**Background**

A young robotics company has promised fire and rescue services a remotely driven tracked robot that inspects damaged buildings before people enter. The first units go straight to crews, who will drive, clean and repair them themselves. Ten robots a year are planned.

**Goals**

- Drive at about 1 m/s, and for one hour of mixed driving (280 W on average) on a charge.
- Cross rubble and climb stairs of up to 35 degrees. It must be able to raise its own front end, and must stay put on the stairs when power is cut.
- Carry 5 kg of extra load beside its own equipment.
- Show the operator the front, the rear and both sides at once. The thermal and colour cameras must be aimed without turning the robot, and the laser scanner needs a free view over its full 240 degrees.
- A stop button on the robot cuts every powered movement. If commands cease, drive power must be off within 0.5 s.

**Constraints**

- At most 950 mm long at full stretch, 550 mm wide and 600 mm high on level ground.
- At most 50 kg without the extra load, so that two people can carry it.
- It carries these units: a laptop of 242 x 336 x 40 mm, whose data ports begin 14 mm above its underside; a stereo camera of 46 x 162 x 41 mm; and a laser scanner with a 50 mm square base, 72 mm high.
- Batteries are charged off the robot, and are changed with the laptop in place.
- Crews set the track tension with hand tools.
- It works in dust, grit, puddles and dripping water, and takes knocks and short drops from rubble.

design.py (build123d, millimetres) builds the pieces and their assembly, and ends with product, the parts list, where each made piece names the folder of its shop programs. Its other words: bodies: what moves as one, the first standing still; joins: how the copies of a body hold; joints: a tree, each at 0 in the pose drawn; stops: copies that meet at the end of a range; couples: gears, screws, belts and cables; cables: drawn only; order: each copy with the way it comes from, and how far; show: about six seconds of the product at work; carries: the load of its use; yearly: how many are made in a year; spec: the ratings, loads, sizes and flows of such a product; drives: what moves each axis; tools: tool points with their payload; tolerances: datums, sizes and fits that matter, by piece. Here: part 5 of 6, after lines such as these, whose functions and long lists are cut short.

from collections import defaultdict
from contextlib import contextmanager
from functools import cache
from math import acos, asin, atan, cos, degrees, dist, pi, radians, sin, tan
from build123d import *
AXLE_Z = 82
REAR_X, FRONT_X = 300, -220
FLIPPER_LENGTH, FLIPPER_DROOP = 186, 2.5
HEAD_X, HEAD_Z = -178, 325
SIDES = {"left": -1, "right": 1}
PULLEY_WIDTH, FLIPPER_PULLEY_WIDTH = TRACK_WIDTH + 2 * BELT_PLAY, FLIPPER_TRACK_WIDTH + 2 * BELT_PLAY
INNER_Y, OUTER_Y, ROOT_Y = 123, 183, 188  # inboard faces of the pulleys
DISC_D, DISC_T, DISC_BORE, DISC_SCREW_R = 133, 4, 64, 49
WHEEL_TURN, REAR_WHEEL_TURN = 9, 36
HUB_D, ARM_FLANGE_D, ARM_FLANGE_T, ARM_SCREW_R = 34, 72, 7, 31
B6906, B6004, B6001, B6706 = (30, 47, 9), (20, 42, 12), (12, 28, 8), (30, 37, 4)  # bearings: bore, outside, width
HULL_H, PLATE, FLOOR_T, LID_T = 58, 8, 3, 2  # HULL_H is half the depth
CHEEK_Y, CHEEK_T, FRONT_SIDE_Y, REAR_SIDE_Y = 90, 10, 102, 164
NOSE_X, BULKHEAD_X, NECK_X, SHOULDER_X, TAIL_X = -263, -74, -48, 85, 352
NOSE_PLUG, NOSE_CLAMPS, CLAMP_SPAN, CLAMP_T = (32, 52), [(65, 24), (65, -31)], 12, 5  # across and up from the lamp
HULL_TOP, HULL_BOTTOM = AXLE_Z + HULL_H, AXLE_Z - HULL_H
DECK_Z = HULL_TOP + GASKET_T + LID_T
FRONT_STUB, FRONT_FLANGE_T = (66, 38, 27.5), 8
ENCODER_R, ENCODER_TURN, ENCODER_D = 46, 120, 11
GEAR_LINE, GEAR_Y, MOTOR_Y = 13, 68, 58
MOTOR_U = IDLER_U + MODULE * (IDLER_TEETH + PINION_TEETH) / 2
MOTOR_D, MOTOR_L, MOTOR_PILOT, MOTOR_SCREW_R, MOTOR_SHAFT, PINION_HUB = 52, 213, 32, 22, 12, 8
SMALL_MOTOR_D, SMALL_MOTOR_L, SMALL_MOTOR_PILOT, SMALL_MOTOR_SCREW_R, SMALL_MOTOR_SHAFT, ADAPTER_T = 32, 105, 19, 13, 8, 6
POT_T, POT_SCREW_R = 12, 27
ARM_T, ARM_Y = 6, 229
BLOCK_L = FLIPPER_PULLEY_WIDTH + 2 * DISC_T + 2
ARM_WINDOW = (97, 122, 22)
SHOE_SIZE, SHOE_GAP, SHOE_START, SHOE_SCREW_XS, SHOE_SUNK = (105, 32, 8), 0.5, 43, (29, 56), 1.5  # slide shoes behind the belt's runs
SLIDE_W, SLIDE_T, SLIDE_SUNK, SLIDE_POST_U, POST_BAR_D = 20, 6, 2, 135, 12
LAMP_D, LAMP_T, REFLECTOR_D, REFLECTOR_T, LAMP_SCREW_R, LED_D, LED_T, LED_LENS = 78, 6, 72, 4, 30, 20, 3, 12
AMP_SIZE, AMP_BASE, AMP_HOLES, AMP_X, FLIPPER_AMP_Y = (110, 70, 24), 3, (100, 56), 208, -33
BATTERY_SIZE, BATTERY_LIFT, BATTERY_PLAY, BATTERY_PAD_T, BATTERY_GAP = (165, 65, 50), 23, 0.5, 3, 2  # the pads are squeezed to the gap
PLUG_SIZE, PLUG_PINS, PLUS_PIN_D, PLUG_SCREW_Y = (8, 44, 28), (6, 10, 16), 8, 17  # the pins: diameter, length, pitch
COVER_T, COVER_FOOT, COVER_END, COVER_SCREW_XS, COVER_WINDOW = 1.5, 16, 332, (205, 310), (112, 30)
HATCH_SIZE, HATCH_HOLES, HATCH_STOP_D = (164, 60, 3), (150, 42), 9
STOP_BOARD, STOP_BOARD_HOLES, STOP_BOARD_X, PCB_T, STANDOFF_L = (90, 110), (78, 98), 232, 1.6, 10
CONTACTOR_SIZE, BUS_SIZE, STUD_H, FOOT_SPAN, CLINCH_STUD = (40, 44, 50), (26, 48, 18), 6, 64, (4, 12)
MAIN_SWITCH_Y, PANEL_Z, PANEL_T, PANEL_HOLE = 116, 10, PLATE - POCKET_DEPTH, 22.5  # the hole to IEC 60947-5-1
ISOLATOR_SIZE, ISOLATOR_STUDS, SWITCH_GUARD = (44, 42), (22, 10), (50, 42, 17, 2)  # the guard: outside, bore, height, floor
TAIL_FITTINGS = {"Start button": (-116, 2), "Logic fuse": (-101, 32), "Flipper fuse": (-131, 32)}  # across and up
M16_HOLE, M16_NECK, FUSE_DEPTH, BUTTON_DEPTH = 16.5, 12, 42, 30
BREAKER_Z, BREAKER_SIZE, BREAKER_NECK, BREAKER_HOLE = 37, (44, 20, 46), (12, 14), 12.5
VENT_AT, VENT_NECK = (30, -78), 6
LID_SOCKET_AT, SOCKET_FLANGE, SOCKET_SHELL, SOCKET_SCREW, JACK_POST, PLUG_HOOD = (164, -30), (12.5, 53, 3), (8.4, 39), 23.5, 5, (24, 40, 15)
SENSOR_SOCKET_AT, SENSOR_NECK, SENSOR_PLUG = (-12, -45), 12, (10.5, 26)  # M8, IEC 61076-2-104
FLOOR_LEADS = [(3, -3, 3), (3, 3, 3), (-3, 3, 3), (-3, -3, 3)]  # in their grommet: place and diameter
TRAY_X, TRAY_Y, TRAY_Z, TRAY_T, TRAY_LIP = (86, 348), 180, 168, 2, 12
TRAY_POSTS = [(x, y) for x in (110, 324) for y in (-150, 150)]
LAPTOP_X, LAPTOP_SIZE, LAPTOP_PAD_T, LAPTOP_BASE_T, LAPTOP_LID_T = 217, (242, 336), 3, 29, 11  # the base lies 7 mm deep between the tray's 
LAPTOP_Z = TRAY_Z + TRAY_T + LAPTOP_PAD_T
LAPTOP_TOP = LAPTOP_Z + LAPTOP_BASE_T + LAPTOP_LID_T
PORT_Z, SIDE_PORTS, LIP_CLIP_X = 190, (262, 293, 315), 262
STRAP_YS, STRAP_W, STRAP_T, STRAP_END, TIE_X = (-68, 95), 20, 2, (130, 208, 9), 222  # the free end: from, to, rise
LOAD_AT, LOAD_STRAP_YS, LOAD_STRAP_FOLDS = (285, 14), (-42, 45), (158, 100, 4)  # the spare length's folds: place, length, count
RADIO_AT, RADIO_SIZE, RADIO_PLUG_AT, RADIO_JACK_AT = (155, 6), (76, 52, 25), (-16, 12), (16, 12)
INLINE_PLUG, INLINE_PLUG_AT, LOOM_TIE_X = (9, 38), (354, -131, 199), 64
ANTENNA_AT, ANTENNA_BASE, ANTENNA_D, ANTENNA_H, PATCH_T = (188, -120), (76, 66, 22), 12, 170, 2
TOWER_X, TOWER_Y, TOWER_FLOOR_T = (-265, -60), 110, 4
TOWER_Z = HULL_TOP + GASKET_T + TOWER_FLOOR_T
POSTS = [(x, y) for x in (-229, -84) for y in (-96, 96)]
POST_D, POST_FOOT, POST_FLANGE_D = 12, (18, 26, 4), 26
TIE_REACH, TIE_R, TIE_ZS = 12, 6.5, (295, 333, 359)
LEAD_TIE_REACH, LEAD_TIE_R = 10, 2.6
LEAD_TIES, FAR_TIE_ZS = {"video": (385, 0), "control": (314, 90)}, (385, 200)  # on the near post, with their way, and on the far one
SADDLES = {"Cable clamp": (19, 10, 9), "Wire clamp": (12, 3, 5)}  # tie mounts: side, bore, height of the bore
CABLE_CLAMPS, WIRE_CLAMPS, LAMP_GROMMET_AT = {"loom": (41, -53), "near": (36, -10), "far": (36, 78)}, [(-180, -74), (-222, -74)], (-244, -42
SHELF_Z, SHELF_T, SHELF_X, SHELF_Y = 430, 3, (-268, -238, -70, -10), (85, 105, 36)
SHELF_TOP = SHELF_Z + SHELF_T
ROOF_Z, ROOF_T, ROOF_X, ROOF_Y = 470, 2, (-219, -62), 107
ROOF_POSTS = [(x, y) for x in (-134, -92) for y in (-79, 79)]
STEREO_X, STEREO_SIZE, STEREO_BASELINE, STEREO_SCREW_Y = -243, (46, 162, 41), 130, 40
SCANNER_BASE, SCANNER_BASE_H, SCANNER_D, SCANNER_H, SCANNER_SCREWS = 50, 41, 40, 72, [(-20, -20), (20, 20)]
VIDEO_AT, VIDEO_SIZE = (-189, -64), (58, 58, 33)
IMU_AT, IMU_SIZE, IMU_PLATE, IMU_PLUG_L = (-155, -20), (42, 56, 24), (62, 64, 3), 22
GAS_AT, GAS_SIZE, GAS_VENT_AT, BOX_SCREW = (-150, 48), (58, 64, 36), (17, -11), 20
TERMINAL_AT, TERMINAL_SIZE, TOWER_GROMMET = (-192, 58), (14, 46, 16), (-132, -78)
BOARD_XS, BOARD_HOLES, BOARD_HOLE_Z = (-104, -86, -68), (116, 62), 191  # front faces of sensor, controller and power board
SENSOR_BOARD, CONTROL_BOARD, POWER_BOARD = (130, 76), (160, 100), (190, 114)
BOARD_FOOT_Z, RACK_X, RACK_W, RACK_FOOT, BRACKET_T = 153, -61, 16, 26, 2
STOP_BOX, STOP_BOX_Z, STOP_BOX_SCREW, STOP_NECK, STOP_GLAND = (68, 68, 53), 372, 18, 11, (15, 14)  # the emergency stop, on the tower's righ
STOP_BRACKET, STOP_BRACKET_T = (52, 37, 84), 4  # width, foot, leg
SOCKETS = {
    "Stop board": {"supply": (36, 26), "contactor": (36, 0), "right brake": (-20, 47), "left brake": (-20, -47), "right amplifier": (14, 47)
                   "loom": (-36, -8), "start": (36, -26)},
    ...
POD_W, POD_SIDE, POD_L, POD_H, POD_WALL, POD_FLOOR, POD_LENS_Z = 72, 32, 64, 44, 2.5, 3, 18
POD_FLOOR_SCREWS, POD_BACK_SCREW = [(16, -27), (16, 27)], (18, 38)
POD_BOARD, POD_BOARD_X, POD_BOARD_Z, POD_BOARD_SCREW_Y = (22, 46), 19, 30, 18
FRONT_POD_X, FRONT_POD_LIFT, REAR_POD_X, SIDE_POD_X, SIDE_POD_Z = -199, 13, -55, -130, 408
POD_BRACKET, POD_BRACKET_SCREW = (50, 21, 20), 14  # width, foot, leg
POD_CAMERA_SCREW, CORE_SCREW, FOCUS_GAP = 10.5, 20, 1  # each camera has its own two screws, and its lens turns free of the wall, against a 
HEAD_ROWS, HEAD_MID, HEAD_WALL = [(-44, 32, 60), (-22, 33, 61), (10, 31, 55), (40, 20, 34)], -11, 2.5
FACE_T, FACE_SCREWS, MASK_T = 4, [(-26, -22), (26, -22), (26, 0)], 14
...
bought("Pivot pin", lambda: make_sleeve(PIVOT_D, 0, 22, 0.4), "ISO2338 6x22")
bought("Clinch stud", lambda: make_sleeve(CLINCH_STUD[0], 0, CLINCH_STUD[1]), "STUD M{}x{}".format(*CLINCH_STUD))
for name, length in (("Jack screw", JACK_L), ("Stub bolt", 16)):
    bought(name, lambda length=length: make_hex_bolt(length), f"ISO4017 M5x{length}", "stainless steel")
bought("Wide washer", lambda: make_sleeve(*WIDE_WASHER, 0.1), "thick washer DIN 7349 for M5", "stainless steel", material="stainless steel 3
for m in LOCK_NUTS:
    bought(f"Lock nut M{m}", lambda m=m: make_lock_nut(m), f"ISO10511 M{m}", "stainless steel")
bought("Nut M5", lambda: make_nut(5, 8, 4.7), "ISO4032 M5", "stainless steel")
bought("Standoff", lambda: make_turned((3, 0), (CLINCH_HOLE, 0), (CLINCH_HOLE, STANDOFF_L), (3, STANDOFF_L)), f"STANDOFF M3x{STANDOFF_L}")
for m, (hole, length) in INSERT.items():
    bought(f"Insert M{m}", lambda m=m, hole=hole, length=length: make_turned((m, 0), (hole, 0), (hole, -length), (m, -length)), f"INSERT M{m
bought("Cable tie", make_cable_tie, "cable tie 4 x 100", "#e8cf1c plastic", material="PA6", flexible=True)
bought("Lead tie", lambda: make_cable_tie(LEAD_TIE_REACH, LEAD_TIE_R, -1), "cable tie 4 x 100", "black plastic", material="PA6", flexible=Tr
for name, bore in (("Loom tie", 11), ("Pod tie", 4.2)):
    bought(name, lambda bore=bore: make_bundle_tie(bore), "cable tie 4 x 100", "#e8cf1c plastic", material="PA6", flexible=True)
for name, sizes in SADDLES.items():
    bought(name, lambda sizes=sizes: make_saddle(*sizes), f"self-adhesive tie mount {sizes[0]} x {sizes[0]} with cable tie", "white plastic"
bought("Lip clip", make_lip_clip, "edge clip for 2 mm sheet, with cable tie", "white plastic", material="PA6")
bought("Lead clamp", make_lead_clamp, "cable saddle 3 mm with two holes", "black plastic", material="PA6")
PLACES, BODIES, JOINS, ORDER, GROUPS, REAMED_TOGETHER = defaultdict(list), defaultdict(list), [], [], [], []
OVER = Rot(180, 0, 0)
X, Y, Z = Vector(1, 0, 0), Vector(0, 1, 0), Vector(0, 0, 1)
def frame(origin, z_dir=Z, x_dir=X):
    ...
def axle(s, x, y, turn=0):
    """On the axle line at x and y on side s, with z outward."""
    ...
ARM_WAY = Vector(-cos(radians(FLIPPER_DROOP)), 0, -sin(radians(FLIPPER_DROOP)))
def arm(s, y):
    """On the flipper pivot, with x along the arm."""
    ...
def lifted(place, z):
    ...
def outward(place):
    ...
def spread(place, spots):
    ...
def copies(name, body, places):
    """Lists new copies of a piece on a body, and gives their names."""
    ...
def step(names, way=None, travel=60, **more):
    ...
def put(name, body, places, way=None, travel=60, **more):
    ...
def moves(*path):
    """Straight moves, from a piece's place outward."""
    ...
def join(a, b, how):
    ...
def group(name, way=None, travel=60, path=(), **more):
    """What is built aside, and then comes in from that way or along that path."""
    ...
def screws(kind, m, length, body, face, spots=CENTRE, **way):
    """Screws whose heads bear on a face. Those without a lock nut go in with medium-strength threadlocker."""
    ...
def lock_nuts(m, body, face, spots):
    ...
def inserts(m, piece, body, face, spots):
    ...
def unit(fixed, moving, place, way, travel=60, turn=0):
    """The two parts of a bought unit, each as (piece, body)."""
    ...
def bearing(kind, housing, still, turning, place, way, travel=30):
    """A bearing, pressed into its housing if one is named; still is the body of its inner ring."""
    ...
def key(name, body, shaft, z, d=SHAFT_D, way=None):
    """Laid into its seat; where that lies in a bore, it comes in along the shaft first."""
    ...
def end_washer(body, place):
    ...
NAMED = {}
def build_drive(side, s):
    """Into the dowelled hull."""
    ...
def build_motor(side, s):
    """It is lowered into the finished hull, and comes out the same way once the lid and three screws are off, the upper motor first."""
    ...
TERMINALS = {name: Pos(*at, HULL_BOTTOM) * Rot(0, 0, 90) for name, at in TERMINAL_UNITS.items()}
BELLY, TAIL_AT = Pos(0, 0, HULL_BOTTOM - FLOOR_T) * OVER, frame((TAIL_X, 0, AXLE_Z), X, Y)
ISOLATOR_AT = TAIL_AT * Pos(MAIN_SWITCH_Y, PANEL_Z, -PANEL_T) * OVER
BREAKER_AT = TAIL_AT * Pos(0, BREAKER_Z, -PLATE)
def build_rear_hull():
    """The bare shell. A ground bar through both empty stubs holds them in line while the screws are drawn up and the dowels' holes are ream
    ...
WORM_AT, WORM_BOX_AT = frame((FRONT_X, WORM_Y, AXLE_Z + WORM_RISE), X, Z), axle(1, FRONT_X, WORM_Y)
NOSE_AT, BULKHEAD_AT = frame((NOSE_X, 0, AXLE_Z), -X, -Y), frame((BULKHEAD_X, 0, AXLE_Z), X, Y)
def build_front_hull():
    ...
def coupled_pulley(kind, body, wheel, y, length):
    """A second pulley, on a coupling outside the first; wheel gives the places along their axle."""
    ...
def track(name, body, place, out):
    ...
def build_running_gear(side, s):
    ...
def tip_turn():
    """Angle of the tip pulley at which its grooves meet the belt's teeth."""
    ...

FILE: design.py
def build_flipper(side, s):
    out, root, tip = s * Y, f"{side} front idler", f"{side} tip"
    wheel = lambda y: axle(s, FRONT_X, y, WHEEL_TURN)
    edge, inboard = ROOT_Y + FLIPPER_PULLEY_WIDTH, ARM_Y - BLOCK_L
    bolts, small = arm_fixings()
    key("Long key", "flipper", arm(1, 0), FLIPPER_KEYS[1 + s][0])
    NAMED[side, "root pulley"] = coupled_pulley("Root", root, wheel, ROOT_Y, 30)
    NAMED[side, "flipper belt"] = track("Flipper belt", "flipper", arm(1, s * (ROOT_Y + edge) / 2), out)
    put("Root disc", root, wheel(edge), out)
    screws("Sunk", 4, 12, root, wheel(edge + DISC_T), DISC_SCREWS)
    put("Arm hub", "flipper", arm(s, ARM_Y - ARM_HUB_L), out, 80)
    pulley_at = arm(s, ROOT_Y) * Pos(FLIPPER_LENGTH, 0) * Rot(0, 0, s * tip_turn())
    at_tip = lambda y: arm(s, y) * Pos(FLIPPER_LENGTH, 0)

    def tip_disc(place):
        put("Tip disc", tip, place, outward(place))
        screws("Black sunk", 4, 12, tip, lifted(place, DISC_T), TIP_SCREWS)

    def slide(face):
        """The slide bar in its channel, clamped to the post and the tip axle."""
        bar = face * Pos(SLIDE_POST_U, 0, -SLIDE_SUNK)
        put("Slide", "flipper", bar, outward(face), 20)
        screws("Cap", 6, 20, "flipper", lifted(bar, SLIDE_T))
        return lifted(bar, SLIDE_T) * Pos(FLIPPER_LENGTH - SLIDE_POST_U, 0)

    def plate_screws(face):
        screws("Cap", 6, 16, "flipper", face, bolts)
        screws("Button", 4, 16, "flipper", face, small)

    with group(f"{side} arm", out, 100):
        put("Arm block", "flipper", arm(s, inboard))
        for run in (0, 180):
            shoe = arm(s, inboard + BLOCK_L / 2) * Rot(run, 0, 0) * SHOE_SEAT
            put("Shoe", "flipper", shoe, Plane(shoe).y_dir, 20)
            screws("Sunk", 4, 16, "flipper", shoe * Location(SHOE_FACE.offset(SHOE_SIZE[2] - SHOE_SUNK)), SHOE_SCREWS)
        jack = arm(s, inboard) * frame((0, 0, BLOCK_L / 2), X, Y)
        with group(f"{side} jack screw", ARM_WAY, 40):
            put("Jack screw", "flipper", lifted(jack, SLIDE_POST_U - POST_BAR_D / 2 - HEX_HEAD))
            put("Nut M5", "flipper", lifted(jack, ARM_WINDOW[0]), -ARM_WAY, 30)
        put("Outer arm plate", "flipper", arm(s, ARM_Y), out)
        plate_screws(arm(s, ARM_Y + ARM_T))
        put("Slide post", "flipper", arm(s, inboard) * Pos(SLIDE_POST_U, 0), -out, 80)
        outer_bar = slide(arm(s, ARM_Y + ARM_T))
        put("Tip axle", "flipper", at_tip(inboard - ARM_T + SLIDE_SUNK), -out, 80)
        screws("Cap", 6, 16, "flipper", outer_bar)
        put("Tip spacer", "flipper", at_tip(edge + DISC_T), -out, 80)
        with group(f"{side} tip wheel", -out, 80):
            NAMED[tip] = put("Tip pulley", tip, pulley_at)
            bearing("Tip", NAMED[tip], "flipper", tip, lifted(pulley_at, -DISC_T), -out)
            bearing("Tip", NAMED[tip], "flipper", tip, lifted(pulley_at, FLIPPER_PULLEY_WIDTH + DISC_T - B6001[2]), out)
            tip_disc(lifted(pulley_at, FLIPPER_PULLEY_WIDTH))
    screws("Button", 5, 12, "flipper", arm(s, ARM_Y + ARM_T), ring(ARM_SCREW_R, 4))
    end_washer("flipper", arm(s, ARM_Y + ARM_T))
    tip_disc(pulley_at * OVER)
    put("Tip spacer", "flipper", at_tip(ROOT_Y - DISC_T) * OVER, -out, 20)
    put("Inner arm plate", "flipper", arm(s, inboard) * OVER, Plane(arm(1, 0)).y_dir, 130)
    plate_screws(arm(s, inboard - ARM_T) * OVER)
    screws("Cap", 6, 16, "flipper", slide(arm(s, inboard - ARM_T) * OVER))


COVER_AT = Pos(0, 0, HULL_BOTTOM)
STOP_BOARD_AT = COVER_AT * Pos(STOP_BOARD_X, 0, COVER_H + STANDOFF_L)
PLUGS_AT = [frame((COVER_FRONT, y, AXLE_Z + BAY_MID), X, Y) for y in BATTERY_YS]
LID_PLUG_AT, SENSOR_PLUG_AT = Pos(*LID_SOCKET_AT, DECK_Z + JACK_POST), Pos(*SENSOR_SOCKET_AT, DECK_Z + 3)


def fitting_depth(name):
    return BUTTON_DEPTH if name == "Start button" else FUSE_DEPTH


def build_electrics():
    for name, place in TERMINALS.items():
        put(name, "rear", place, Z, 130)
        lock_nuts(4, "rear", lifted(place, AMP_BASE), FOOT_SCREWS)
    for s in SIDES.values():
        amplifier = axle(s, AMP_X, REAR_SIDE_Y) * OVER
        put("Amplifier", "rear", amplifier, Z, 110)
        screws("Button", 4, 10, "rear", lifted(amplifier, AMP_BASE), AMP_SCREWS)
    put("Switch guard", "rear", TAIL_AT * Pos(MAIN_SWITCH_Y, PANEL_Z), X)
    put("Main switch", "rear", TAIL_AT * Pos(MAIN_SWITCH_Y, PANEL_Z, SWITCH_GUARD[3]), X)
    put("Main contacts", "rear", ISOLATOR_AT, -X)
    for name, at in TAIL_FITTINGS.items():
        put(name, "rear", TAIL_AT * Pos(*at), X)
        put("Panel nut", "rear", TAIL_AT * Pos(*at, -PANEL_T) * OVER, path=moves(-fitting_depth(name) * X, 80 * Z))
    put("Battery shelf", "rear", COVER_AT, Z, 150)
    holes = corners(*STOP_BOARD_HOLES)
    with group("battery cover", Z, 150):
        cover = put("Battery cover", "rear", COVER_AT)
        for standoff in put("Standoff", "rear", spread(lifted(STOP_BOARD_AT, -STANDOFF_L), holes), -Z, 20):
            join(standoff, cover, "press")
        join(put("Battery pad", "rear", COVER_AT * Pos((COVER_START + COVER_END) / 2, 0, COVER_H - BATTERY_PAD_T), -Z, 80), cover, "glue")
        for place in PLUGS_AT:
            put("Battery plug", "rear", place, X, 180)
            screws("Button", 3, 6, "rear", lifted(place, -COVER_T) * OVER, PLUG_SCREWS)
        put("Stop board", "rear", STOP_BOARD_AT, Z)
        screws("Button", 3, 6, "rear", lifted(STOP_BOARD_AT, PCB_T), holes)
    lock_nuts(4, "rear", lifted(COVER_AT, 2 * COVER_T), COVER_SCREWS)
    put("Main breaker", "rear", BREAKER_AT, path=moves(-(BREAKER_NECK[1] + 1) * X, 60 * Z))
    put("Breaker boot", "rear", lifted(BREAKER_AT, PLATE), X)


def build_lid():
    put("Rear gasket", "rear", Pos(0, 0, HULL_TOP), Z)
    lid, deck = Pos(0, 0, DECK_Z - LID_T), Pos(0, 0, DECK_Z)
    with group("rear lid", Z, 60):
        plate = put("Rear lid", "rear", lid)
        put("Tray post", "rear", spread(deck, TRAY_POSTS), Z)
        screws("Button", 4, 10, "rear", lid * OVER, TRAY_POSTS)
        put("Lid socket", "rear", lid * Pos(*LID_SOCKET_AT), -Z)
        put("Jack post", "rear", spread(deck * Pos(*LID_SOCKET_AT), SOCKET_SCREWS), Z)
        put("Sensor socket", "rear", lid * Pos(*SENSOR_SOCKET_AT), -Z)
        put("Socket nut", "rear", deck * Pos(*SENSOR_SOCKET_AT), Z)
        put("Vent", "rear", deck * Pos(*VENT_AT), Z)
        put("Panel nut", "rear", lid * Pos(*VENT_AT) * OVER, -Z)
        for clamp in put("Cable clamp", "rear", spread(deck, CABLE_CLAMPS.values()), Z):
            join(clamp, plate, "glue")
    put("Deck strip", "rear", deck, Z)
    screws("Black button", 4, 12, "rear", lifted(deck, LID_T), STRIP_SCREWS)
    screws("Black button", 4, 10, "rear", deck, [spot for spot in REAR_LID_SCREWS if spot not in STRIP_SCREWS])
    put("Lid plug", "rear", LID_PLUG_AT, Z)
    screws("Cap", 3, 6, "rear", lifted(LID_PLUG_AT, SOCKET_FLANGE[2]), SOCKET_SCREWS)
    put("Sensor plug", "rear", SENSOR_PLUG_AT, Z)


def build_battery_bay():
    put("Battery", "rear", [lifted(place, PLUG_SIZE[0]) for place in PLUGS_AT], X, 200)
    hatch = TAIL_AT * Pos(0, BAY_MID, BATTERY_GAP)
    with group("battery hatch", X):
        plate = put("Battery hatch", "rear", hatch)
        join(put("Hatch pad", "rear", lifted(hatch, -BATTERY_PAD_T), -X), plate, "glue")
        for stop in put("Hatch stop", "rear", spread(lifted(hatch, -BATTERY_GAP), HATCH_SCREWS), -X):
            join(stop, plate, "glue")
    screws("Black button", 4, 12, "rear", lifted(hatch, HATCH_SIZE[2]), HATCH_SCREWS)


def lens(kind, body, wall, housing):
    join(put(f"{kind} lens seal", body, wall, outward(wall)), housing, "glue")
    place = lifted(wall, FOCUS_GAP)
    names = copies(f"{kind} lens", body, place) + copies(f"{kind} lens glass", body, place)
    step(names, outward(place))
    join(*names, "glue")


def build_pod(place, name, way):
    with group(f"{name} pod", way, 90):
        pod = put("Camera pod", "front", place)
        inserts(3, pod, "front", lifted(place, POD_BOARD_Z), POD_BOARD_SCREWS)
        if name in SIDES:
            inserts(3, pod, "front", place * frame((0, 0, 0), -X, -Y), POD_BACK_SCREWS)
        for side in (-1, 1):
            face = place * Location(pod_face(side))
            put("Board camera", "front", lifted(face, -POD_WALL), Z)
            screws("Cap", 2, 6, "front", face, POD_CAMERA_SCREWS)
            lens("Pod", "front", face, pod)
        put("Pod board", "front", place * Pos(POD_BOARD_X, 0, POD_BOARD_Z), Z)
        screws("Button", 3, 6, "front", lifted(place, POD_BOARD_Z + PCB_T), POD_BOARD_SCREWS)


def board_frame(x, height=0):
    """Parts face forward."""
    return frame((x, 0, BOARD_FOOT_Z + height / 2 if height else BOARD_HOLE_Z), -X, -Y)


PODS = {"front": Pos(FRONT_POD_X, 0, TOWER_Z + FRONT_POD_LIFT) * Rot(0, 0, 180), "rear": Pos(REAR_POD_X, 0, SHELF_TOP),
        **{side: Pos(SIDE_POD_X, s * POD_BRACKET_Y, SIDE_POD_Z) * Rot(0, 0, 90 * s) for side, s in SIDES.items()}}
BOARDS = dict(zip(("Sensor board", "Control board", "Power board"), (board_frame(x + PCB_T, size[1]) for x, size in zip(BOARD_XS, (SENSOR_BOARD, CONTROL_BOARD, POWER_BOARD)))))


def lead_tie(name):
    z, turn = LEAD_TIES[name]
    return Pos(*POSTS[2], z) * Rot(0, 0, turn)


def build_tower_base():
    floor, below = Pos(0, 0, TOWER_Z), Pos(0, 0, TOWER_Z - TOWER_FLOOR_T) * OVER
    plate = put("Tower floor", "front", lifted(floor, -TOWER_FLOOR_T))
    join(put("Floor grommet", "front", floor * Pos(*TOWER_GROMMET, -TOWER_FLOOR_T), Z), plate, "snap")
    join(put("Lead grommet", "front", floor * Pos(*LAMP_GROMMET_AT), Z), plate, "press")
    for clamp in put("Wire clamp", "front", spread(floor, WIRE_CLAMPS), Z):
        join(clamp, plate, "glue")
    for y in RACK_YS:
        put("Board rack", "front", floor * Pos(RACK_X, y), Z)
        screws("Button", 3, 6, "front", floor * Pos(RACK_X - RACK_SCREW_X, y, BRACKET_T))
    holes = corners(*BOARD_HOLES)
    screws("Cap", 3, 50, "front", board_frame(RACK_X) * OVER, holes)
    for (name, place), spacer, gap, x in reversed(list(zip(BOARDS.items(), ("Board spacer", "Board spacer", "Rack spacer"), (BOARD_GAP, BOARD_GAP, RACK_GAP), BOARD_XS))):
        put(spacer, "front", spread(board_frame(x + PCB_T + gap), holes), -X)
        put(name, "front", place, -X)
    lock_nuts(3, "front", board_frame(BOARD_XS[0]), holes)
    put("Sensor seat", "front", floor * Pos(*IMU_AT), Z)
    imu = floor * Pos(*IMU_AT, IMU_PLATE[2])
    step(copies("Inertial sensor", "front", imu) + copies("Inertial plug", "front", imu * frame((0, -IMU_SIZE[1] / 2, IMU_SIZE[2] / 2), -Y)), Z)
    screws("Button", 3, 8, "front", floor * Pos(*IMU_AT, IMU_PLATE[2] + 2), IMU_SCREWS)
    put("Gas sensor", "front", floor * Pos(*GAS_AT), Z)
    screws("Button", 3, 10, "front", below * Pos(GAS_AT[0], -GAS_AT[1]), BOX_SCREWS)
    put("Terminal strip", "front", floor * Pos(*TERMINAL_AT), Z)
    screws("Button", 3, 8, "front", floor * Pos(*TERMINAL_AT, 4), TERMINAL_SCREWS)
    put("Pod spacer", "front", spread(floor, FRONT_POD_SCREWS), Z)
    build_pod(PODS["front"], "front", Z)
    screws("Button", 3, 20, "front", lifted(PODS["front"], POD_FLOOR), POD_FLOOR_SCREWS)
    put("Post foot", "front", spread(floor, POSTS), Z)
    posts = put("Post", "front", spread(lifted(floor, POST_FOOT[2]), POSTS), Z)
    screws("Button", 5, 20, "front", below, POSTS)
    for post, at in zip(posts[2:], POSTS[2:]):
        for z in TIE_ZS:
            join(put("Cable tie", "front", Pos(*at, z) * Rot(0, 0, 180), in_place="tied"), post, "tie")
    for z in FAR_TIE_ZS:
        join(put("Cable tie", "front", Pos(*POSTS[3], z) * Rot(0, 0, 90), in_place="tied"), posts[3], "tie")
    for name in LEAD_TIES:
        join(put("Lead tie", "front", lead_tie(name), in_place="tied"), posts[2], "tie")


HEAD_AT = Pos(HEAD_X, 0, HEAD_Z)
FACE_AT = HEAD_AT * frame((FACE_X - FACE_T, 0, 0), -X, -Y)
STOP_BOX_AT = frame((SIDE_POD_X, SHELF_Y[1], STOP_BOX_Z), Y)


def build_head():
    pan = frame((HEAD_X, 0, PAN_Z), -Z, Y)
    NAMED["pan"] = unit(("Servo", "front"), ("Servo spline", "pan"), pan, -Z)
    screws("Button", 3, 8, "front", pan, SERVO_SCREWS)
    horn_at, hub_at, plate_at = (Pos(HEAD_X, 0, z) for z in (HORN_Z, YOKE_Z, PAN_PLATE_Z))
    with group("yoke", -Z, 40):
        plate = put("Pan plate", "front", plate_at)
        inner_ring = bearing("Pan", plate, "pan", "front", lifted(plate_at, PAN_LEDGE), Z)
        join(inner_ring, put("Pan hub", "pan", hub_at, Z), "press")
        join(put("Pan horn", "pan", horn_at * OVER, Z), NAMED["pan"][1], "press")
        yoke = put("Yoke", "pan", HEAD_AT, -Z)
        screws("Button", 3, 8, "pan", lifted(hub_at, -BRACKET_T) * OVER, HORN_SCREWS)
        join(put("Pivot bush", "pan", HEAD_AT * frame((0, YOKE_Y, 0), Y), -Y, 20), yoke, "press")
    screws("Sunk", 3, 12, "front", plate_at * OVER, corners(*PAN_HOLES))
    screws("Button", 3, 6, "pan", horn_at * OVER)
    with group("head", -X, 130):
        shell = put("Head shell", "tilt", HEAD_AT)
        join(put("Head grommet", "tilt", HEAD_AT * frame((HEAD_ROWS[-1][0], 0, HEAD_CABLE_Z), X, Y), X), shell, "press")
        horn_at, face_screws = HEAD_AT * frame((0, -HEAD_BOSS_Y, 0), Y), [(-y, z) for y, z in FACE_SCREWS]
        inserts(3, shell, "tilt", lifted(FACE_AT, -FACE_T), face_screws)
        inserts(3, shell, "tilt", horn_at * OVER, HORN_SCREWS)
        with group("face", -X, 60):
            face = put("Head face", "tilt", HEAD_AT)
            for kind, z in (("Thermal", THERMAL_Z), ("Colour", COLOUR_Z)):
                put(f"{kind} camera", "tilt", FACE_AT * Pos(0, z, -FACE_T), X)
                screws("Black sunk", 3, 10, "tilt", FACE_AT * Pos(0, z), CORE_SCREWS)
                lens(kind, "tilt", FACE_AT * Pos(0, z), face)
            mask = put("Head mask", "tilt", HEAD_AT, -X)
            join(mask, face, "glue")
            join(put("Thermometer", "tilt", FACE_AT * Pos(-THERMOMETER_AT[0], THERMOMETER_AT[1]), -X), face, "glue")
        screws("Black button", 3, 8, "tilt", FACE_AT, face_screws)
        horn = put("Tilt horn", "tilt", horn_at, -Y)
        screws("Button", 3, 6, "tilt", lifted(horn_at, -2) * OVER, HORN_SCREWS)
    tilt = HEAD_AT * frame((0, -YOKE_Y - BRACKET_T, 0), Y)
    NAMED["tilt"] = unit(("Servo", "pan"), ("Servo spline", "tilt"), tilt, -Y)
    join(horn, NAMED["tilt"][1], "press")
    for d in (-1, 1):
        put("Nut bar", "pan", tilt * Pos(SERVO_OFFSET + d * SERVO_HOLES[0] / 2, 0, BRACKET_T), d * X, 30)
    screws("Button", 3, 8, "pan", lifted(tilt, -SERVO_EAR_T) * OVER, SERVO_SCREWS)
    screws("Button", 3, 6, "tilt", horn_at, path=[[0, 3 * YOKE_Y, 0]])
    join(put("Pivot pin", "tilt", HEAD_AT * frame((0, HEAD_BOSS_Y - 8.5, 0), Y), Y), shell, "glue")


def build_shelf():
    shelf, below = Pos(0, 0, SHELF_TOP), Pos(0, 0, SHELF_Z) * OVER
    plate = put("Shelf", "front", lifted(shelf, -SHELF_T))
    join(put("Shelf grommet", "front", shelf * Pos(*SHELF_CABLE_AT, -SHELF_T), Z), plate, "snap")
    for side, s in SIDES.items():
        bracket = shelf * Pos(SIDE_POD_X, s * POD_BRACKET_Y) * Rot(0, 0, 90 * s)
        put("Pod bracket", "front", bracket, Z)
        if s > 0:
            put("Stop bracket", "front", frame((SIDE_POD_X, SHELF_Y[1], SHELF_Z), -Z, Y), -Z)
        screws("Button", 3, 10 if s > 0 else 5, "front", lifted(bracket, BRACKET_T), pair(-POD_BRACKET_SCREW, POD_BACK_SCREW[0]))
        build_pod(PODS[side], side, s * Y)
        screws("Button", 3, 6, "front", bracket * frame((-BRACKET_T, 0, 0), -X, -Y), POD_BRACKET_HOLES)
    step(copies("Stop box", "front", STOP_BOX_AT) + copies("Stop button", "front", lifted(STOP_BOX_AT, STOP_BOX[2])), Y)
    screws("Button", 4, 12, "front", lifted(STOP_BOX_AT, -STOP_BRACKET_T) * OVER, [(x, -y) for x, y in STOP_BOX_SCREWS])
    build_pod(PODS["rear"], "rear", Z)
    screws("Button", 3, 6, "front", lifted(PODS["rear"], POD_FLOOR), POD_FLOOR_SCREWS)
    put("Servo spacer", "front", spread(Pos(0, 0, PAN_Z + SERVO_EAR_T), PAN_SCREWS), -Z)
    put("Pan post", "front", spread(Pos(0, 0, PAN_PLATE_Z + PAN_PLATE[2]), PAN_POSTS), -Z)
    screws("Sunk", 3, 8, "front", shelf, PAN_SCREWS + PAN_POSTS)
    put("Scanner", "front", shelf * Pos(HEAD_X, 0), Z)
    put("Video box", "front", shelf * Pos(*VIDEO_AT), Z)
    lenses = spread(frame((STEREO_X - STEREO_SIZE[0] / 2 + 8, 0, SHELF_TOP + STEREO_SIZE[2] / 2), -X, Y), [(-STEREO_BASELINE / 2, 0), (STEREO_BASELINE / 2, 0)])
    step(copies("Stereo camera", "front", shelf * Pos(STEREO_X, 0)) + copies("Stereo lens", "front", lenses), Z)
    put("Roof post", "front", spread(shelf, ROOF_POSTS), Z)
    screws("Button", 3, 8, "front", below, [(x, -y) for x, y in SHELF_UNIT_SCREWS + ROOF_POSTS])
    build_head()


def build_tower():
    put("Front gasket", "front", Pos(0, 0, HULL_TOP), Z)
    with group("tower", Z, 60):
        build_tower_base()
        with group("shelf", Z, 250):
            build_shelf()
        screws("Button", 5, 16, "front", Pos(0, 0, SHELF_TOP), POSTS)
        put("Roof", "front", Pos(0, 0, ROOF_Z), Z)
        screws("Black button", 3, 8, "front", Pos(0, 0, ROOF_Z + ROOF_T), ROOF_POSTS)
    for s in SIDES.values():
        screws("Button", 4, 12, "front", Pos(0, 0, TOWER_Z), [(x, y) for x, y in FRONT_LID_SCREWS if s * y > 0], path=[[0, 0, 40], [0, 200 * s, 0]])


def build_deck():
    tray = put("Tray", "rear", Pos(0, 0, TRAY_Z), Z)
    screws("Button", 4, 10, "rear", Pos(0, 0, TRAY_Z + TRAY_T), TRAY_POSTS)
    join(put("Lip clip", "rear", Pos(LIP_CLIP_X, TRAY_T / 2 - TRAY_Y, TRAY_Z + TRAY_LIP), Z), tray, "clamp")
    join(put("Laptop pad", "rear", Pos(LAPTOP_X, 0, TRAY_Z + TRAY_T), Z), tray, "glue")
    base, lid = copies("Laptop base", "rear", Pos(LAPTOP_X, 0, LAPTOP_Z)) + copies("Laptop lid", "rear", Pos(LAPTOP_X, 0, LAPTOP_Z + LAPTOP_BASE_T))
    step([base, lid, *copies("Laptop hinge", "rear", spread(Pos(LAPTOP_X, 0, LAPTOP_Z + LAPTOP_BASE_T), LAPTOP_HINGES))], Z)
    straps = [put(name, "rear", Pos(0, y, 0), in_place="tied") for name, y in zip(("Strap", "Far strap"), STRAP_YS)]
    for load_strap in put("Load strap", "rear", [Pos(0, y, 0) for y in LOAD_STRAP_YS], in_place="tied"):
        for other in (tray, lid):
            join(load_strap, other, "tie")
    tie = put("Tie strap", "rear", Pos(TIE_X, 0, LAPTOP_TOP + STRAP_T), in_place="tied")
    for strap in straps:
        join(strap, tie, "sew")
        for other in (tray, lid):
            join(strap, other, "tie")
    radio = copies("Radio", "rear", Pos(*RADIO_AT, LAPTOP_TOP)) + copies("Radio plug", "rear", Pos(*RADIO_AT, LAPTOP_TOP) * Pos(*RADIO_PLUG_AT, RADIO_SIZE[2]))
    step(radio, Z)
    join(radio[0], lid, "glue")
    patch = put("Antenna patch", "rear", Pos(ANTENNA_AT[0] + 26, ANTENNA_AT[1] - 10, LAPTOP_TOP), Z)
    join(patch, lid, "glue")
    join(put("Antenna", "rear", Pos(*ANTENNA_AT, LAPTOP_TOP + PATCH_T), Z), patch, "glue")
    put("Inline plug", "rear", frame(INLINE_PLUG_AT, -Y), Z)
    put("Loom tie", "rear", frame((LOOM_TIE_X, CABLE_CLAMPS["loom"][1], DECK_Z + SADDLES["Cable clamp"][2]), X, Z), in_place="tied")
    put("Pod tie", "front", PODS["left"] * Pos(POD_BOARD_X + SOCKETS["Pod board"]["lead"][0], 0, POD_H), in_place="tied")


build_rear_hull()
for side, s in SIDES.items():
    build_drive(side, s)
build_front_hull()
for side, s in SIDES.items():
    build_running_gear(side, s)
    build_flipper(side, s)
build_electrics()
for side, s in reversed(SIDES.items()):
    build_motor(side, s)
build_lid()
build_tower()
build_deck()
build_battery_bay()

def placed(name):
    piece = SHAPES[name]()
    return [place * piece for place in PLACES[name]]


# ======== Cables

CABLES = []
RED, YELLOW, ORANGE, GREY, SOOT, WHITE = (f"{colour} rubber" for colour in ("#b3261e", "#e8c71c", "#e0872a", "#d9dad6", "black", "white"))


def cable(d, finish, body, *way, bend=5):
    """A cable along corners, which are rounded to bend diameters where there is room; a name among them is the next body."""
    marks = []
    for item in way:
        if isinstance(item, str):
            body = item
        else:
            marks.append((body, Vector(item)))
    legs = [b - a for (_, a), (_, b) in zip(marks, marks[1:])]
    room = [leg.length * (0.95 if k in (0, len(legs) - 1) else 0.5) for k, leg in enumerate(legs)]
    through = [(*marks[0], legs[0])]
    for k, (body, corner) in enumerate(marks[1:-1]):
        cut = min(bend * d * tan(radians(legs[k].get_angle(legs[k + 1])) / 2), room[k], room[k + 1])
        for side, leg in ((-1, legs[k]), (1, legs[k + 1])):
            point = corner + side * cut * leg.normalized()
            if (point - through[-1][1]).length > 0.5:
                through.append((body, point, leg))
    through.append((*marks[-1], legs[-1]))
    CABLES.append({"d": d, "finish": finish, "through": [[body, [round(v, 1) for v in at], [round(v, 3) for v in leg.normalized()]] for body, at, leg in through]})


def plug(place, spot, rise):
    """The way from a socket straight out."""
    return [(place * Pos(*spot, PCB_T + z)).position for z in (0, rise)]


def socket(board, name, rise=30):
    return plug({**BOARDS, "Stop board": STOP_BOARD_AT}[board], SOCKETS[board][name], rise)


def into(board, name, rise=30):
    return socket(board, name, rise)[::-1]


def stud(name, end):
    """The front (-1) or rear (1) stud of a unit on the floor."""
    _, width, height = CONTACTOR_SIZE if name == "Contactor" else BUS_SIZE
    return (TERMINALS[name] * Pos(0, -end * width / 4, height + STUD_H)).position


def amplifier(s, x, row, lead=32):
    """The way into the upper or lower row of terminals of the amplifier on side s."""
    y, z = REAR_SIDE_Y - 14, AXLE_Z + row * (AMP_SIZE[1] - 8) / 2
    return [(AMP_X + x, s * (y - lead), z), (AMP_X + x, s * y, z)]


MAIN_LEAD, BRANCH_LEAD = 7.5, 6  # 16 and 10 square mm, in silicone


def fitting(name):
    """The end and the upper terminal of a fitting in the tail."""
    at, depth = TAIL_AT * Pos(*TAIL_FITTINGS[name]), fitting_depth(name)
    return lifted(at, -depth).position, (at * Pos(0, 7, 12 - depth)).position


def wire_rear_hull():
    switch_in, switch_out = ((ISOLATOR_AT * Pos(d * ISOLATOR_STUDS[0] / 2, 0, ISOLATOR_SIZE[1] + ISOLATOR_STUDS[1] - 2)).position for d in (1, -1))
    breaker_in, breaker_out = ((BREAKER_AT * Pos(x, y, -BREAKER_SIZE[2] - STUD_H)).position for x, y in BREAKER_STUDS)
    (minus, left_plus), (right_minus, plus) = ([(place * Pos(x, y, 2 - PLUG_PINS[1])).position for x, y in pair(0, PLUG_PINS[2] / 2)] for place in PLUGS_AT)
    cable(MAIN_LEAD, SOOT, "rear", minus, (minus.X, -92, minus.Z), stud("Minus bus", -1), bend=3)
    cable(MAIN_LEAD, RED, "rear", left_plus, right_minus)
    cable(MAIN_LEAD, RED, "rear", plus, (plus.X, 98, plus.Z), (258, switch_in.Y, switch_in.Z), switch_in, bend=3)
    cable(MAIN_LEAD, RED, "rear", switch_out, (breaker_in.X + 3, 76, breaker_in.Z), breaker_in, bend=3)
    cable(MAIN_LEAD, RED, "rear", breaker_out, (breaker_out.X + 4, -84, breaker_out.Z), stud("Contactor", 1), bend=3)
    cable(4, RED, "rear", stud("Contactor", 1), fitting("Logic fuse")[0] - 12 * X, fitting("Logic fuse")[0], bend=3)
    cable(4, RED, "rear", stud("Contactor", -1), (290, -131, 108), fitting("Flipper fuse")[0], bend=3)
    fused = fitting("Logic fuse")[1]
    cable(2.5, RED, "rear", fused, (fused.X, fused.Y, 137), (284, 26, 137), *into("Stop board", "supply", 26), bend=3)
    cable(2.5, SOOT, "rear", stud("Minus bus", 1), (250, -74, 100), (258, -58, 137), (256, 10, 137), *into("Stop board", "supply", 23), bend=3)
    cable(4, SOOT, "rear", (TERMINALS["Contactor"] * Pos(12, 0, CONTACTOR_SIZE[2])).position, (292, -92, 104), (276, -64, 108), (276, -44, 131), *into("Stop board", "contactor", 20), bend=3)
    cable(3, SOOT, "rear", fitting("Start button")[0], (312, -116, 92), (300, -116, 131), (268, -70, 132), *into("Stop board", "start", 21), bend=3)
    cable(BRANCH_LEAD, RED, "rear", stud("Contactor", -1), (276, -104, 113), *amplifier(-1, 34, 1, 44), bend=3)
    cable(BRANCH_LEAD, RED, "rear", stud("Contactor", -1), (283, -84, 121), (283, 84, 121), *amplifier(1, 34, 1, 48), bend=3)
    cable(BRANCH_LEAD, SOOT, "rear", stud("Minus bus", 1), *amplifier(-1, 22, 1, 50), bend=3)
    cable(BRANCH_LEAD, SOOT, "rear", stud("Minus bus", -1), (182, -84, 108), (182, 84, 108), *amplifier(1, 22, 1, 48), bend=3)
    for side, s in SIDES.items():
        x, _, z = (axle(-s, 0, 0, GEAR_LINE) * Pos(MOTOR_U, 0)).position
        row = amplifier(s, 0, s)[1][2]
        cable(6, SOOT, "rear", (x + MOTOR_D / 2 - 1.2, s * 108, row), *amplifier(s, -24, s, 42))
        cable(4, GREY, "rear", (x + MOTOR_D / 2 - 3.2, s * 130, row), *amplifier(s, -36, s, 20))
        cable(3.5, SOOT, "rear", (x + 20, s * 122, z + 11), (160, s * 116, z + 22), (172, s * 84, 132), *into("Stop board", f"{side} brake", 21), bend=3)
        cable(3.5, GREY, "rear", *amplifier(s, 10, 1, 26)[::-1], (222, s * 90, 131), *into("Stop board", f"{side} amplifier", 20), bend=3)


def wire_lid():
    """Under the lid each lead hangs in a loop, so that the lid lifts far enough to unplug it."""
    (x, y), z = LID_SOCKET_AT, DECK_Z - LID_T - SOCKET_FLANGE[2] - 8
    cable(6, SOOT, "rear", (x, y, z), (x, y, 96), (x - 4, 46, 96), (x - 4, 46, 135), (196, 30, 135), *into("Stop board", "loom", 24.5), bend=3)
    fused = fitting("Flipper fuse")[1]
    cable(3, RED, "rear", (x, y - 15, z), (x, y - 15, 76), (x - 4, -84, 76), (x - 6, -96, 137), (200, -136, 137), (fused.X, fused.Y, 137), fused, bend=3)
    cable(3, WHITE, "rear", (x, y - 10, z), (x - 4, y - 10, 36), (x - 4, -84, 36), (184, -102, 54), stud("Minus bus", -1), bend=3)
    sensor = (axle(1, 0, CHEEK_Y - 3, -ENCODER_TURN) * Pos(ENCODER_R, 0)).position
    cable(3, SOOT, "rear", sensor - ENCODER_D / 2 * X, sensor - 20 * X, (-43, 50, 130), (-36, 10, 122), (-30, -10, 70), (*SENSOR_SOCKET_AT, 70), (*SENSOR_SOCKET_AT, DECK_Z - LID_T - 10), bend=3)


def clamped(name, dy=0, dz=0, reach=(26, 26)):
    """Through a clamp on the deck, from the front."""
    x, y = CABLE_CLAMPS[name]
    return [Vector(x + dx, y + dy, DECK_Z + SADDLES["Cable clamp"][2] + dz) for dx in (-reach[0], reach[1])]


def wire_hinge():
    """Each lead that crosses the hinge is over a tenth longer than its way with the nose 30 degrees down."""
    from_plug = lambda y, z: [(LID_PLUG_AT * Pos(SOCKET_FLANGE[0] / 2 - PLUG_HOOD[0] - lead, y, z)).position for lead in (0, 18)]
    loom = BOARDS["Power board"] * Pos(*SOCKETS["Power board"]["loom"])
    cable(6, SOOT, "rear", *from_plug(-8, 7), *clamped("loom", 1.8, reach=(34, 56))[::-1], (-12, -34, 186), "front", (-20, -14, 226), (-24, -60, 250), lifted(loom, -42).position, loom.position, bend=3)
    for k, finish in enumerate((RED, WHITE)):
        d = 2 * k - 1
        cable(3, finish, "rear", *from_plug(-15, 7 + 1.6 * d), *clamped("loom", -2.8, 1.6 * d, (30, 60))[::-1], (-6, -56, 194 + 2 * d), "front", (-30, -66, 200 + 2 * d),
              (-40, -76 + 2 * d, 149), (-96, -76 + 2 * d, 149), (-113, -78 + 2 * d, 168), *down(k, 168), *flipper_amplifier(-1, 6 * k - 37, 41), bend=3)
    start = lifted(SENSOR_PLUG_AT, SENSOR_PLUG[1]).position
    cable(3, SOOT, "rear", start, start + 36 * Z, (-8, -74, 212), "front", (-45, -106, 200), (-75, -112, 176), (-112, -106, 176), (-112, -73, 168), socket("Control board", "hinge")[0], bend=3)


def down(k, above):
    """Through the grommet in the tower's floor."""
    return [(TOWER_GROMMET[0] + FLOOR_LEADS[k][0], TOWER_GROMMET[1] + FLOOR_LEADS[k][1], z) for z in (above, 112)]


def flipper_amplifier(row, y, lead):
    """The way into the upper or lower row of terminals of the amplifier on the bulkhead."""
    return [(BULKHEAD_X - 14 - way, FLIPPER_AMP_Y + y, AXLE_Z + row * (AMP_SIZE[1] - 8) / 2) for way in (lead, 0)]


def wire_front_hull():
    _, y, z = WORM_AT.position
    cable(5, SOOT, "front", (-115, y - SMALL_MOTOR_D / 2 + 1, z), *flipper_amplifier(1, 33, 27))
    cable(4, GREY, "front", (-92, y - SMALL_MOTOR_D / 2 + 3, z), (-92, 16, 128), (-116, -14, 128), *flipper_amplifier(1, 0, 28), bend=3)
    from_board = lambda name, k: [*socket("Control board", name, BOARD_XS[1] - TOWER_GROMMET[0] - FLOOR_LEADS[k][0]), *down(k, 160)]
    in_nose_clamp = lambda k, *ends: [(NOSE_AT * Pos(NOSE_CLAMPS[k][0] + d, NOSE_CLAMPS[k][1] + d, -PLATE - 1.5)).position for d in ends]
    cable(3, GREY, "front", *from_board("flipper", 2), *flipper_amplifier(-1, -23, 47), bend=3)
    pot_y = POT_T / 2 + FRONT_FLANGE_T - FRONT_SIDE_Y
    cable(3, SOOT, "front", *from_board("angle", 3), (-160, -70, 38), (-232, -44, 38), *in_nose_clamp(1, -13, 14), (NOSE_X + PLATE + 2, pot_y, AXLE_Z), (FRONT_X - 22, pot_y, AXLE_Z), bend=3)
    (x, y), floor_z = LAMP_GROMMET_AT, TOWER_Z + SADDLES["Wire clamp"][2]
    cable(3, RED, "front", *socket("Control board", "lamp", 34), (-120, -60, 172), (-122, -60, floor_z), (-148, -60, floor_z), (-164, WIRE_CLAMPS[0][1], floor_z), (x + 2, WIRE_CLAMPS[0][1], floor_z), (x, -60, 162),
          (x, y, 162), (x, y, 122), (x + 14, -84, 132), *in_nose_clamp(0, 14, -9), (NOSE_X + 11, -38, 110), (NOSE_X + 19, 4, 110), (NOSE_X + 19, 0, AXLE_Z), (NOSE_X + LED_T - LAMP_T, 0, AXLE_Z), bend=3)


def up_post(s, k):
    """Beside a rear post, and through the shelf's grommet; k is the place in the bundle."""
    (x, y), (dx, dy) = POSTS[-1], polar(3.2, 180 + 120 * k)
    hole = Vector(*SHELF_CABLE_AT) + polar(4.4, s * (50 + 65 * k))
    return [(x - TIE_REACH + dx, s * y + dy, z) for z in (TIE_ZS[0] - 7, 402 + 3 * k)] + [hole + (0, 0, z) for z in (404 + 3 * k, 456 + 3 * k)]

def wire_tower():
    """The yellow lead of each camera pod is a twin coaxial one, with a core for either camera."""
    cable(4, SOOT, "front", *socket("Power board", "control", 42), *into("Control board", "power", 24))
    for k, finish in enumerate((WHITE, YELLOW, SOOT, RED, ORANGE)):
        cable(1.6, finish, "front", *[p + (0, 5 - 2.5 * k, 0) for p in socket("Control board", "sensors", 38) + into("Sensor board", "control", 20)], bend=8)
    (imu_x, imu_y), imu_z = IMU_AT, TOWER_Z + IMU_PLATE[2] + IMU_SIZE[2] / 2
    cable(4.5, GREY, "front", (imu_x, imu_y - IMU_SIZE[1] / 2 - IMU_PLUG_L, imu_z), (imu_x, -92, imu_z), (-106, -90, 166), (-100, -86, 274), (-112, 20, 274), (-124, 40, 250), *into("Sensor board", "inertial", 20))
    gas = socket("Sensor board", "gas")[0]
    cable(3, SOOT, "front", (GAS_AT[0] + GAS_SIZE[0] / 2, gas.Y, gas.Z), gas)
    lead, strip_top = plug(PODS["front"] * Pos(POD_BOARD_X, 0, POD_BOARD_Z), SOCKETS["Pod board"]["lead"], 24), TOWER_Z + TERMINAL_SIZE[2]
    shelf, video_rear = SHELF_TOP, VIDEO_AT[0] + VIDEO_SIZE[0] / 2
    cable(2.5, YELLOW, "front", *lead, (-188, -8, 212), (-184, -12, 178), (-145, -15, 178), (-122, -55, 178), (-108, -98, 186), *up_post(-1, 2), (-135, -38, 462), (video_rear, -38, 462))
    for k, finish in enumerate((ORANGE, RED)):
        x, y = TERMINAL_AT[0], TERMINAL_AT[1] + 7.5 * k - 11.25
        cable(1.6, finish, "front", *[p + (0, 2 + 2 * k, 0) for p in lead], (x - 3.5, y, 205), (x - 3.5, y, strip_top - 4), bend=8)
        cable(1.6, finish, "front", (x + 3.5, y, strip_top - 4), (x + 3.5, y, 180), (-182, 12, 176 - 2 * k), *[p + (0, -2 * k, 0) for p in into("Sensor board", "front pod", 20)], bend=8)
    cable(4, SOOT, "front", *socket("Power board", "stereo", 30), *up_post(-1, 0), (-140, 40, 456), (STEREO_X + 50, 40, 456), (STEREO_X + STEREO_SIZE[0] / 2, 40, 456), bend=3)
    cable(3, RED, "front", *socket("Power board", "video", 30), *up_post(-1, 1), (-135, -44, 459), (video_rear, -44, 459), bend=3)
    cable(4, SOOT, "front", *socket("Power board", "scanner", 30), *up_post(1, 0), (HEAD_X + SCANNER_BASE / 2, 5, 456), bend=3)
    for name, pod in PODS.items():
        board = pod * Pos(POD_BOARD_X, 0, POD_BOARD_Z)
        on_pod = lambda *p: (pod * Pos(*p)).position
        for side, s in SIDES.items():
            back = (pod * Location(pod_face(-s)) * Pos(0, 8, -POD_WALL - 10 - PCB_T)).position
            cable(1.2, RED, "front", *plug(board, SOCKETS["Pod board"][side], 9), on_pod(34, -s * 4, POD_H - 4), on_pod(33, -s * 6, POD_LENS_Z + 8), back, bend=3)
        if name != "front":
            y = VIDEO_AT[1] + {"left": 2, "rear": 8, "right": 14}[name]
            over = [on_pod(-3.5, 0, POD_H + 6), on_pod(-3.5, 0, 20)] if name == "rear" else [Vector(-113, SIDES[name] * 90, SIDE_POD_Z + POD_H + 8)]
            for k, finish in enumerate((YELLOW, RED)):
                way = plug(board, SOCKETS["Pod board"]["lead"], 20) + over + [Vector(-113, y, shelf + 14), Vector(video_rear, y, shelf + 14)]
                cable(2, finish, "front", *[p + Plane(pod).y_dir * (2.2 * k - 1.1) * (n < len(way) - 1) for n, p in enumerate(way)], bend=3)
    far = lambda k: [(POSTS[-1][0] - TIE_REACH - 3, POSTS[-1][1] + k - 4, z) for z in (288, 392)]
    cable(2.5, ORANGE, "front", *socket("Control board", "pan", 26), *far(0), (-130, 50, 412), (HEAD_X, 50, 412), (HEAD_X, SERVO_OFFSET + SERVO_SIZE[0] / 2, 412))
    servo_end = HEAD_AT * Pos(SERVO_OFFSET + SERVO_SIZE[0] / 2, -YOKE_Y - SERVO_SIZE[2] + 10, 0)
    cable(2.5, ORANGE, "front", *socket("Control board", "tilt", 26), *far(2), (-122, 30, 400), "pan", (-135, -30, 396), (-128, -66, 362), servo_end.position + (20, 0, 0), servo_end.position)
    rear = HEAD_X + HEAD_ROWS[-1][0]
    into_head = lambda y, z=0: ["tilt", (rear + 36, y, HEAD_Z + 30 + 2 * z), (rear + 24, y, HEAD_Z + HEAD_CABLE_Z + z), (rear - 25, y, HEAD_Z + HEAD_CABLE_Z + z)]
    to_head = lambda y: [*into_head(y), (HEAD_X + FACE_X + 40, y, HEAD_Z + THERMAL_Z)]
    cable(4, SOOT, "front", *socket("Power board", "head", 28), (-96, 86, 300), (-96, 80, 385), (-90, 20, 395), *to_head(2.1), bend=3)
    cable(4, GREY, "front", (video_rear, -50, 454), (-132, -50, 454), (*SHELF_CABLE_AT, 454), (*SHELF_CABLE_AT, 396), (-104, -56, 392), (-78, -44, 380), (-84, -16, 384), *to_head(-2.1), bend=3)
    cable(3, SOOT, "tilt", (HEAD_X + FACE_X + 40, 0, HEAD_Z + COLOUR_Z + 8), (HEAD_X + 18, 0, HEAD_Z - 22), (HEAD_X + 18, 0, HEAD_Z + 10), (HEAD_X + FACE_X + 40, 0, HEAD_Z + 12))
    y, z = THERMOMETER_AT
    cable(2, RED, "front", *socket("Sensor board", "thermometer", 14), (-116, 14, 270), (-108, 72, 296), (-104, 74, 384), (-84, 16, 390), *into_head(0, -3.2)[:-1], (rear - 10, 0, HEAD_Z + HEAD_CABLE_Z - 3.2), (HEAD_X + 4, y, HEAD_Z + z),
          (HEAD_X + FACE_X - FACE_T, y, HEAD_Z + z))
    gland = [(STOP_BOX_AT * Pos(0, STOP_BOX[1] / 2 + STOP_GLAND[1] + lead, STOP_BOX[2] / 3)).position for lead in (0, 40)]
    cable(4, SOOT, "front", *gland, *into("Power board", "stop", 50))


def wire_laptop():
    """The leads from the tower hang in loops that are over a tenth longer than their way with the nose 30 degrees down."""
    front = LAPTOP_X - LAPTOP_SIZE[0] / 2
    to_port = lambda y: [(front - 30, y, PORT_Z), (front, y, PORT_Z)]
    tied = lambda name, *rises: [(lead_tie(name) * Pos(LEAD_TIE_REACH, 0, rise)).position for rise in rises]
    down_far_post = lambda dx: [(POSTS[3][0] + dx, POSTS[3][1] + TIE_REACH + 1, z) for z in (FAR_TIE_ZS[0] + 24, FAR_TIE_ZS[1] - 22)]
    cable(5, SOOT, "front", (VIDEO_AT[0] + VIDEO_SIZE[0] / 2, -70, SHELF_TOP + 22), (-46, -68, SHELF_TOP + 22), (-48, -88, 422), *tied("video", 22, -20), (-44, -70, 346), (-6, -50, 340), (40, -50, 312),
          "rear", (84, -50, 274), (96, -50, 228), (66, -46, 186), (10, -40, 192), (-22, -22, 184), *clamped("near", -2.4, reach=(44, 30)), *to_port(-24), bend=9)
    cable(4.5, SOOT, "front", *socket("Control board", "laptop", 24), (-106, -70, 280), *tied("control", -16, 28), (-44, -60, 340), (-4, -20, 316), (-14, 0, 250), "rear", (-30, -2, 190), *clamped("near", 2.4, reach=(54, 28)), *to_port(14), bend=6)
    coil = [(x, y, DECK_Z + 6 + 6 * turn + k) for turn in range(2) for k, (x, y) in enumerate(((124, 60), (124, -26), (70, -26), (70, 60)))]
    cable(5, GREY, "front", (STEREO_X + STEREO_SIZE[0] / 2, 60, SHELF_TOP + 24), (-44, 68, SHELF_TOP + 24), (-44, 106, 414), *down_far_post(-2.6), (-40, 116, 178), (-26, 100, 232), "rear", (-6, 84, 206),
          *clamped("far", 2.2, reach=(44, 56)), *coil[:-1], (66, 34, 164), (52, 62, PORT_Z), *to_port(62)[1:], bend=4)
    cable(4, SOOT, "front", (HEAD_X + SCANNER_BASE / 2, -5, SHELF_TOP + 30), (-120, -5, SHELF_TOP + 30), (-64, 58, SHELF_TOP + 30), (-56, 76, 418), *down_far_post(2.4), (-44, 108, 184), (-30, 90, 236), "rear", (-10, 76, 206),
          *clamped("far", -2.6, reach=(48, 28)), *to_port(80), bend=4)
    cable(3.5, SOOT, "rear", (RADIO_AT[0] - RADIO_SIZE[0] / 2, RADIO_AT[1], LAPTOP_TOP + 8), (front - 28, RADIO_AT[1], LAPTOP_TOP + 8), (front - 28, 0, PORT_Z), (front, 0, PORT_Z))
    (x, y), side, z, inline = ANTENNA_AT, -LAPTOP_SIZE[1] / 2, LAPTOP_TOP + 6, Vector(INLINE_PLUG_AT)
    hank = [(x + dx, y + dy + turn, z + 4 * turn + k) for turn in range(2) for k, (dx, dy) in enumerate(((138, 32), (138, 8), (76, 6), (76, 30)))]
    cable(3.5, WHITE, "rear", (x + ANTENNA_BASE[0] / 2, y + 4, z), (x + 56, y + 28, z - 2), *hank, (x + 146, y + 28, z + 8), inline + 24 * Y, inline - INLINE_PLUG[1] * Y, (inline.X, -196, PORT_Z),
          (LIP_CLIP_X + 30, -226, PORT_Z), (LIP_CLIP_X, -226, PORT_Z), (LIP_CLIP_X, side, PORT_Z), bend=4)


wire_rear_hull()
wire_lid()
wire_hinge()
wire_front_hull()
wire_tower()
wire_laptop()

if __name__ == "__main__":
    assembly = Compound(children=[
        *placed("Rear floor"),  # Rear floor
        *placed("Clinch stud"),  # Clinch stud
        *placed("Left cheek"),  # Left cheek
        *placed("Left shoulder"),  # Left shoulder
        *placed("Button screw M4x16"),  # Button screw M4x16
        *placed("Long dowel"),  # Long dowel
        *placed("Motor saddle"),  # Motor saddle
        *placed("Sunk screw M4x16"),  # Sunk screw M4x16
        *placed("Heat pad"),  # Heat pad
        *placed("Hinge stub"),  # Hinge stub
        *placed("Sunk screw M5x16"),  # Sunk screw M5x16
        *placed("Stop sleeve"),  # Stop sleeve
        *placed("Stop buffer"),  # Stop buffer
        *placed("Button screw M10x20"),  # Button screw M10x20
        *placed("Button screw M4x10"),  # Button screw M4x10
        *placed("Rear side"),  # Rear side
        *placed("Right cheek"),  # Right cheek
        *placed("Shoulder"),  # Shoulder
        *placed("Right rear side"),  # Right rear side
        *placed("Tail plate"),  # Tail plate
        *placed("Short dowel"),  # Short dowel
        *placed("Stub nut"),  # Stub nut
        *placed("Cap screw M5x35"),  # Cap screw M5x35
        *placed("Drive bearing outer"),  # Drive bearing outer
        *placed("Drive bearing inner"),  # Drive bearing inner
        *placed("Bore circlip"),  # Bore circlip
        *placed("Drive shaft"),  # Drive shaft
        *placed("Short key"),  # Short key
        *placed("Drive gear"),  # Drive gear
        *placed("End washer"),  # End washer
        *placed("Black button screw M5x12"),  # Black button screw M5x12
        *placed("Gear pillar"),  # Gear pillar
        *placed("Gear case"),  # Gear case
        *placed("Idler gear"),  # Idler gear
        *placed("Idler bush"),  # Idler bush
        *placed("Hinge sensor"),  # Hinge sensor
        *placed("Front side"),  # Front side
        *placed("Hinge bush"),  # Hinge bush
        *placed("Front stub"),  # Front stub
        *placed("Wide washer"),  # Wide washer
        *placed("Stub bolt"),  # Stub bolt
        *placed("Shaft bush"),  # Shaft bush
        *placed("Shaft seal"),  # Shaft seal
        *placed("Set screw M6x8"),  # Set screw M6x8
        *placed("Angle sensor"),  # Angle sensor
        *placed("Angle sensor rotor"),  # Angle sensor rotor
        *placed("Button screw M3x8"),  # Button screw M3x8
        *placed("Flipper shaft"),  # Flipper shaft
        *placed("Long key"),  # Long key
        *placed("Torque limiter"),  # Torque limiter
        *placed("Set screw M5x8"),  # Set screw M5x8
        *placed("Quill"),  # Quill
        *placed("Cap screw M5x16"),  # Cap screw M5x16
        *placed("Worm housing"),  # Worm housing
        *placed("Quill bush"),  # Quill bush
        *placed("Worm bearing outer"),  # Worm bearing outer
        *placed("Worm bearing inner"),  # Worm bearing inner
        *placed("Worm wheel"),  # Worm wheel
        *placed("Quill circlip"),  # Quill circlip
        *placed("Worm cover"),  # Worm cover
        *placed("Housing bush"),  # Housing bush
        *placed("Button screw M4x12"),  # Button screw M4x12
        *placed("Worm"),  # Worm
        *placed("Worm cap"),  # Worm cap
        *placed("Worm shim"),  # Worm shim
        *placed("Motor adapter"),  # Motor adapter
        *placed("Flipper motor"),  # Flipper motor
        *placed("Flipper motor shaft"),  # Flipper motor shaft
        *placed("Sunk screw M3x12"),  # Sunk screw M3x12
        *placed("Cap screw M4x12"),  # Cap screw M4x12
        *placed("Set screw M5x6"),  # Set screw M5x6
        *placed("Set screw M8x8"),  # Set screw M8x8
        *placed("Right front side"),  # Right front side
        *placed("Hinge scale"),  # Hinge scale
        *placed("Torque pin"),  # Torque pin
        *placed("Cap screw M6x30"),  # Cap screw M6x30
        *placed("Nose plate"),  # Nose plate
        *placed("Lamp grommet"),  # Lamp grommet
        *placed("Lead clamp"),  # Lead clamp
        *placed("Cap screw M4x20"),  # Cap screw M4x20
        *placed("Lock nut M4"),  # Lock nut M4
        *placed("Lamp body"),  # Lamp body
        *placed("Lamp LED"),  # Lamp LED
        *placed("Reflector"),  # Reflector
        *placed("Sunk screw M3x16"),  # Sunk screw M3x16
        *placed("Bulkhead"),  # Bulkhead
        *placed("Amplifier"),  # Amplifier
        *placed("Gate"),  # Gate
        *placed("Front floor"),  # Front floor
        *placed("Idler pulley"),  # Idler pulley
        *placed("Wheel bearing outer"),  # Wheel bearing outer
        *placed("Wheel bearing inner"),  # Wheel bearing inner
        *placed("Wheel disc"),  # Wheel disc
        *placed("Black sunk screw M4x12"),  # Black sunk screw M4x12
        *placed("Circlip"),  # Circlip
        *placed("Roller sleeve"),  # Roller sleeve
        *placed("Roller"),  # Roller
        *placed("Front rail"),  # Front rail
        *placed("Front guard"),  # Front guard
        *placed("Guard boss"),  # Guard boss
        *placed("Cap screw M6x70"),  # Cap screw M6x70
        *placed("Front belt"),  # Front belt
        *placed("Drive coupling"),  # Drive coupling
        *placed("Sunk screw M4x25"),  # Sunk screw M4x25
        *placed("Drive pulley"),  # Drive pulley
        *placed("Rear stub"),  # Rear stub
        *placed("Idler cap"),  # Idler cap
        *placed("Cap screw M8x90"),  # Cap screw M8x90
        *placed("Rear rail"),  # Rear rail
        *placed("Rear guard"),  # Rear guard
        *placed("Rear belt"),  # Rear belt
        *placed("Drive cap"),  # Drive cap
        *placed("Button screw M5x16"),  # Button screw M5x16
        *placed("Root coupling"),  # Root coupling
        *placed("Sunk screw M4x30"),  # Sunk screw M4x30
        *placed("Root pulley"),  # Root pulley
        *placed("Flipper belt"),  # Flipper belt
        *placed("Root disc"),  # Root disc
        *placed("Sunk screw M4x12"),  # Sunk screw M4x12
        *placed("Arm hub"),  # Arm hub
        *placed("Arm block"),  # Arm block
        *placed("Shoe"),  # Shoe
        *placed("Jack screw"),  # Jack screw
        *placed("Nut M5"),  # Nut M5
        *placed("Outer arm plate"),  # Outer arm plate
        *placed("Cap screw M6x16"),  # Cap screw M6x16
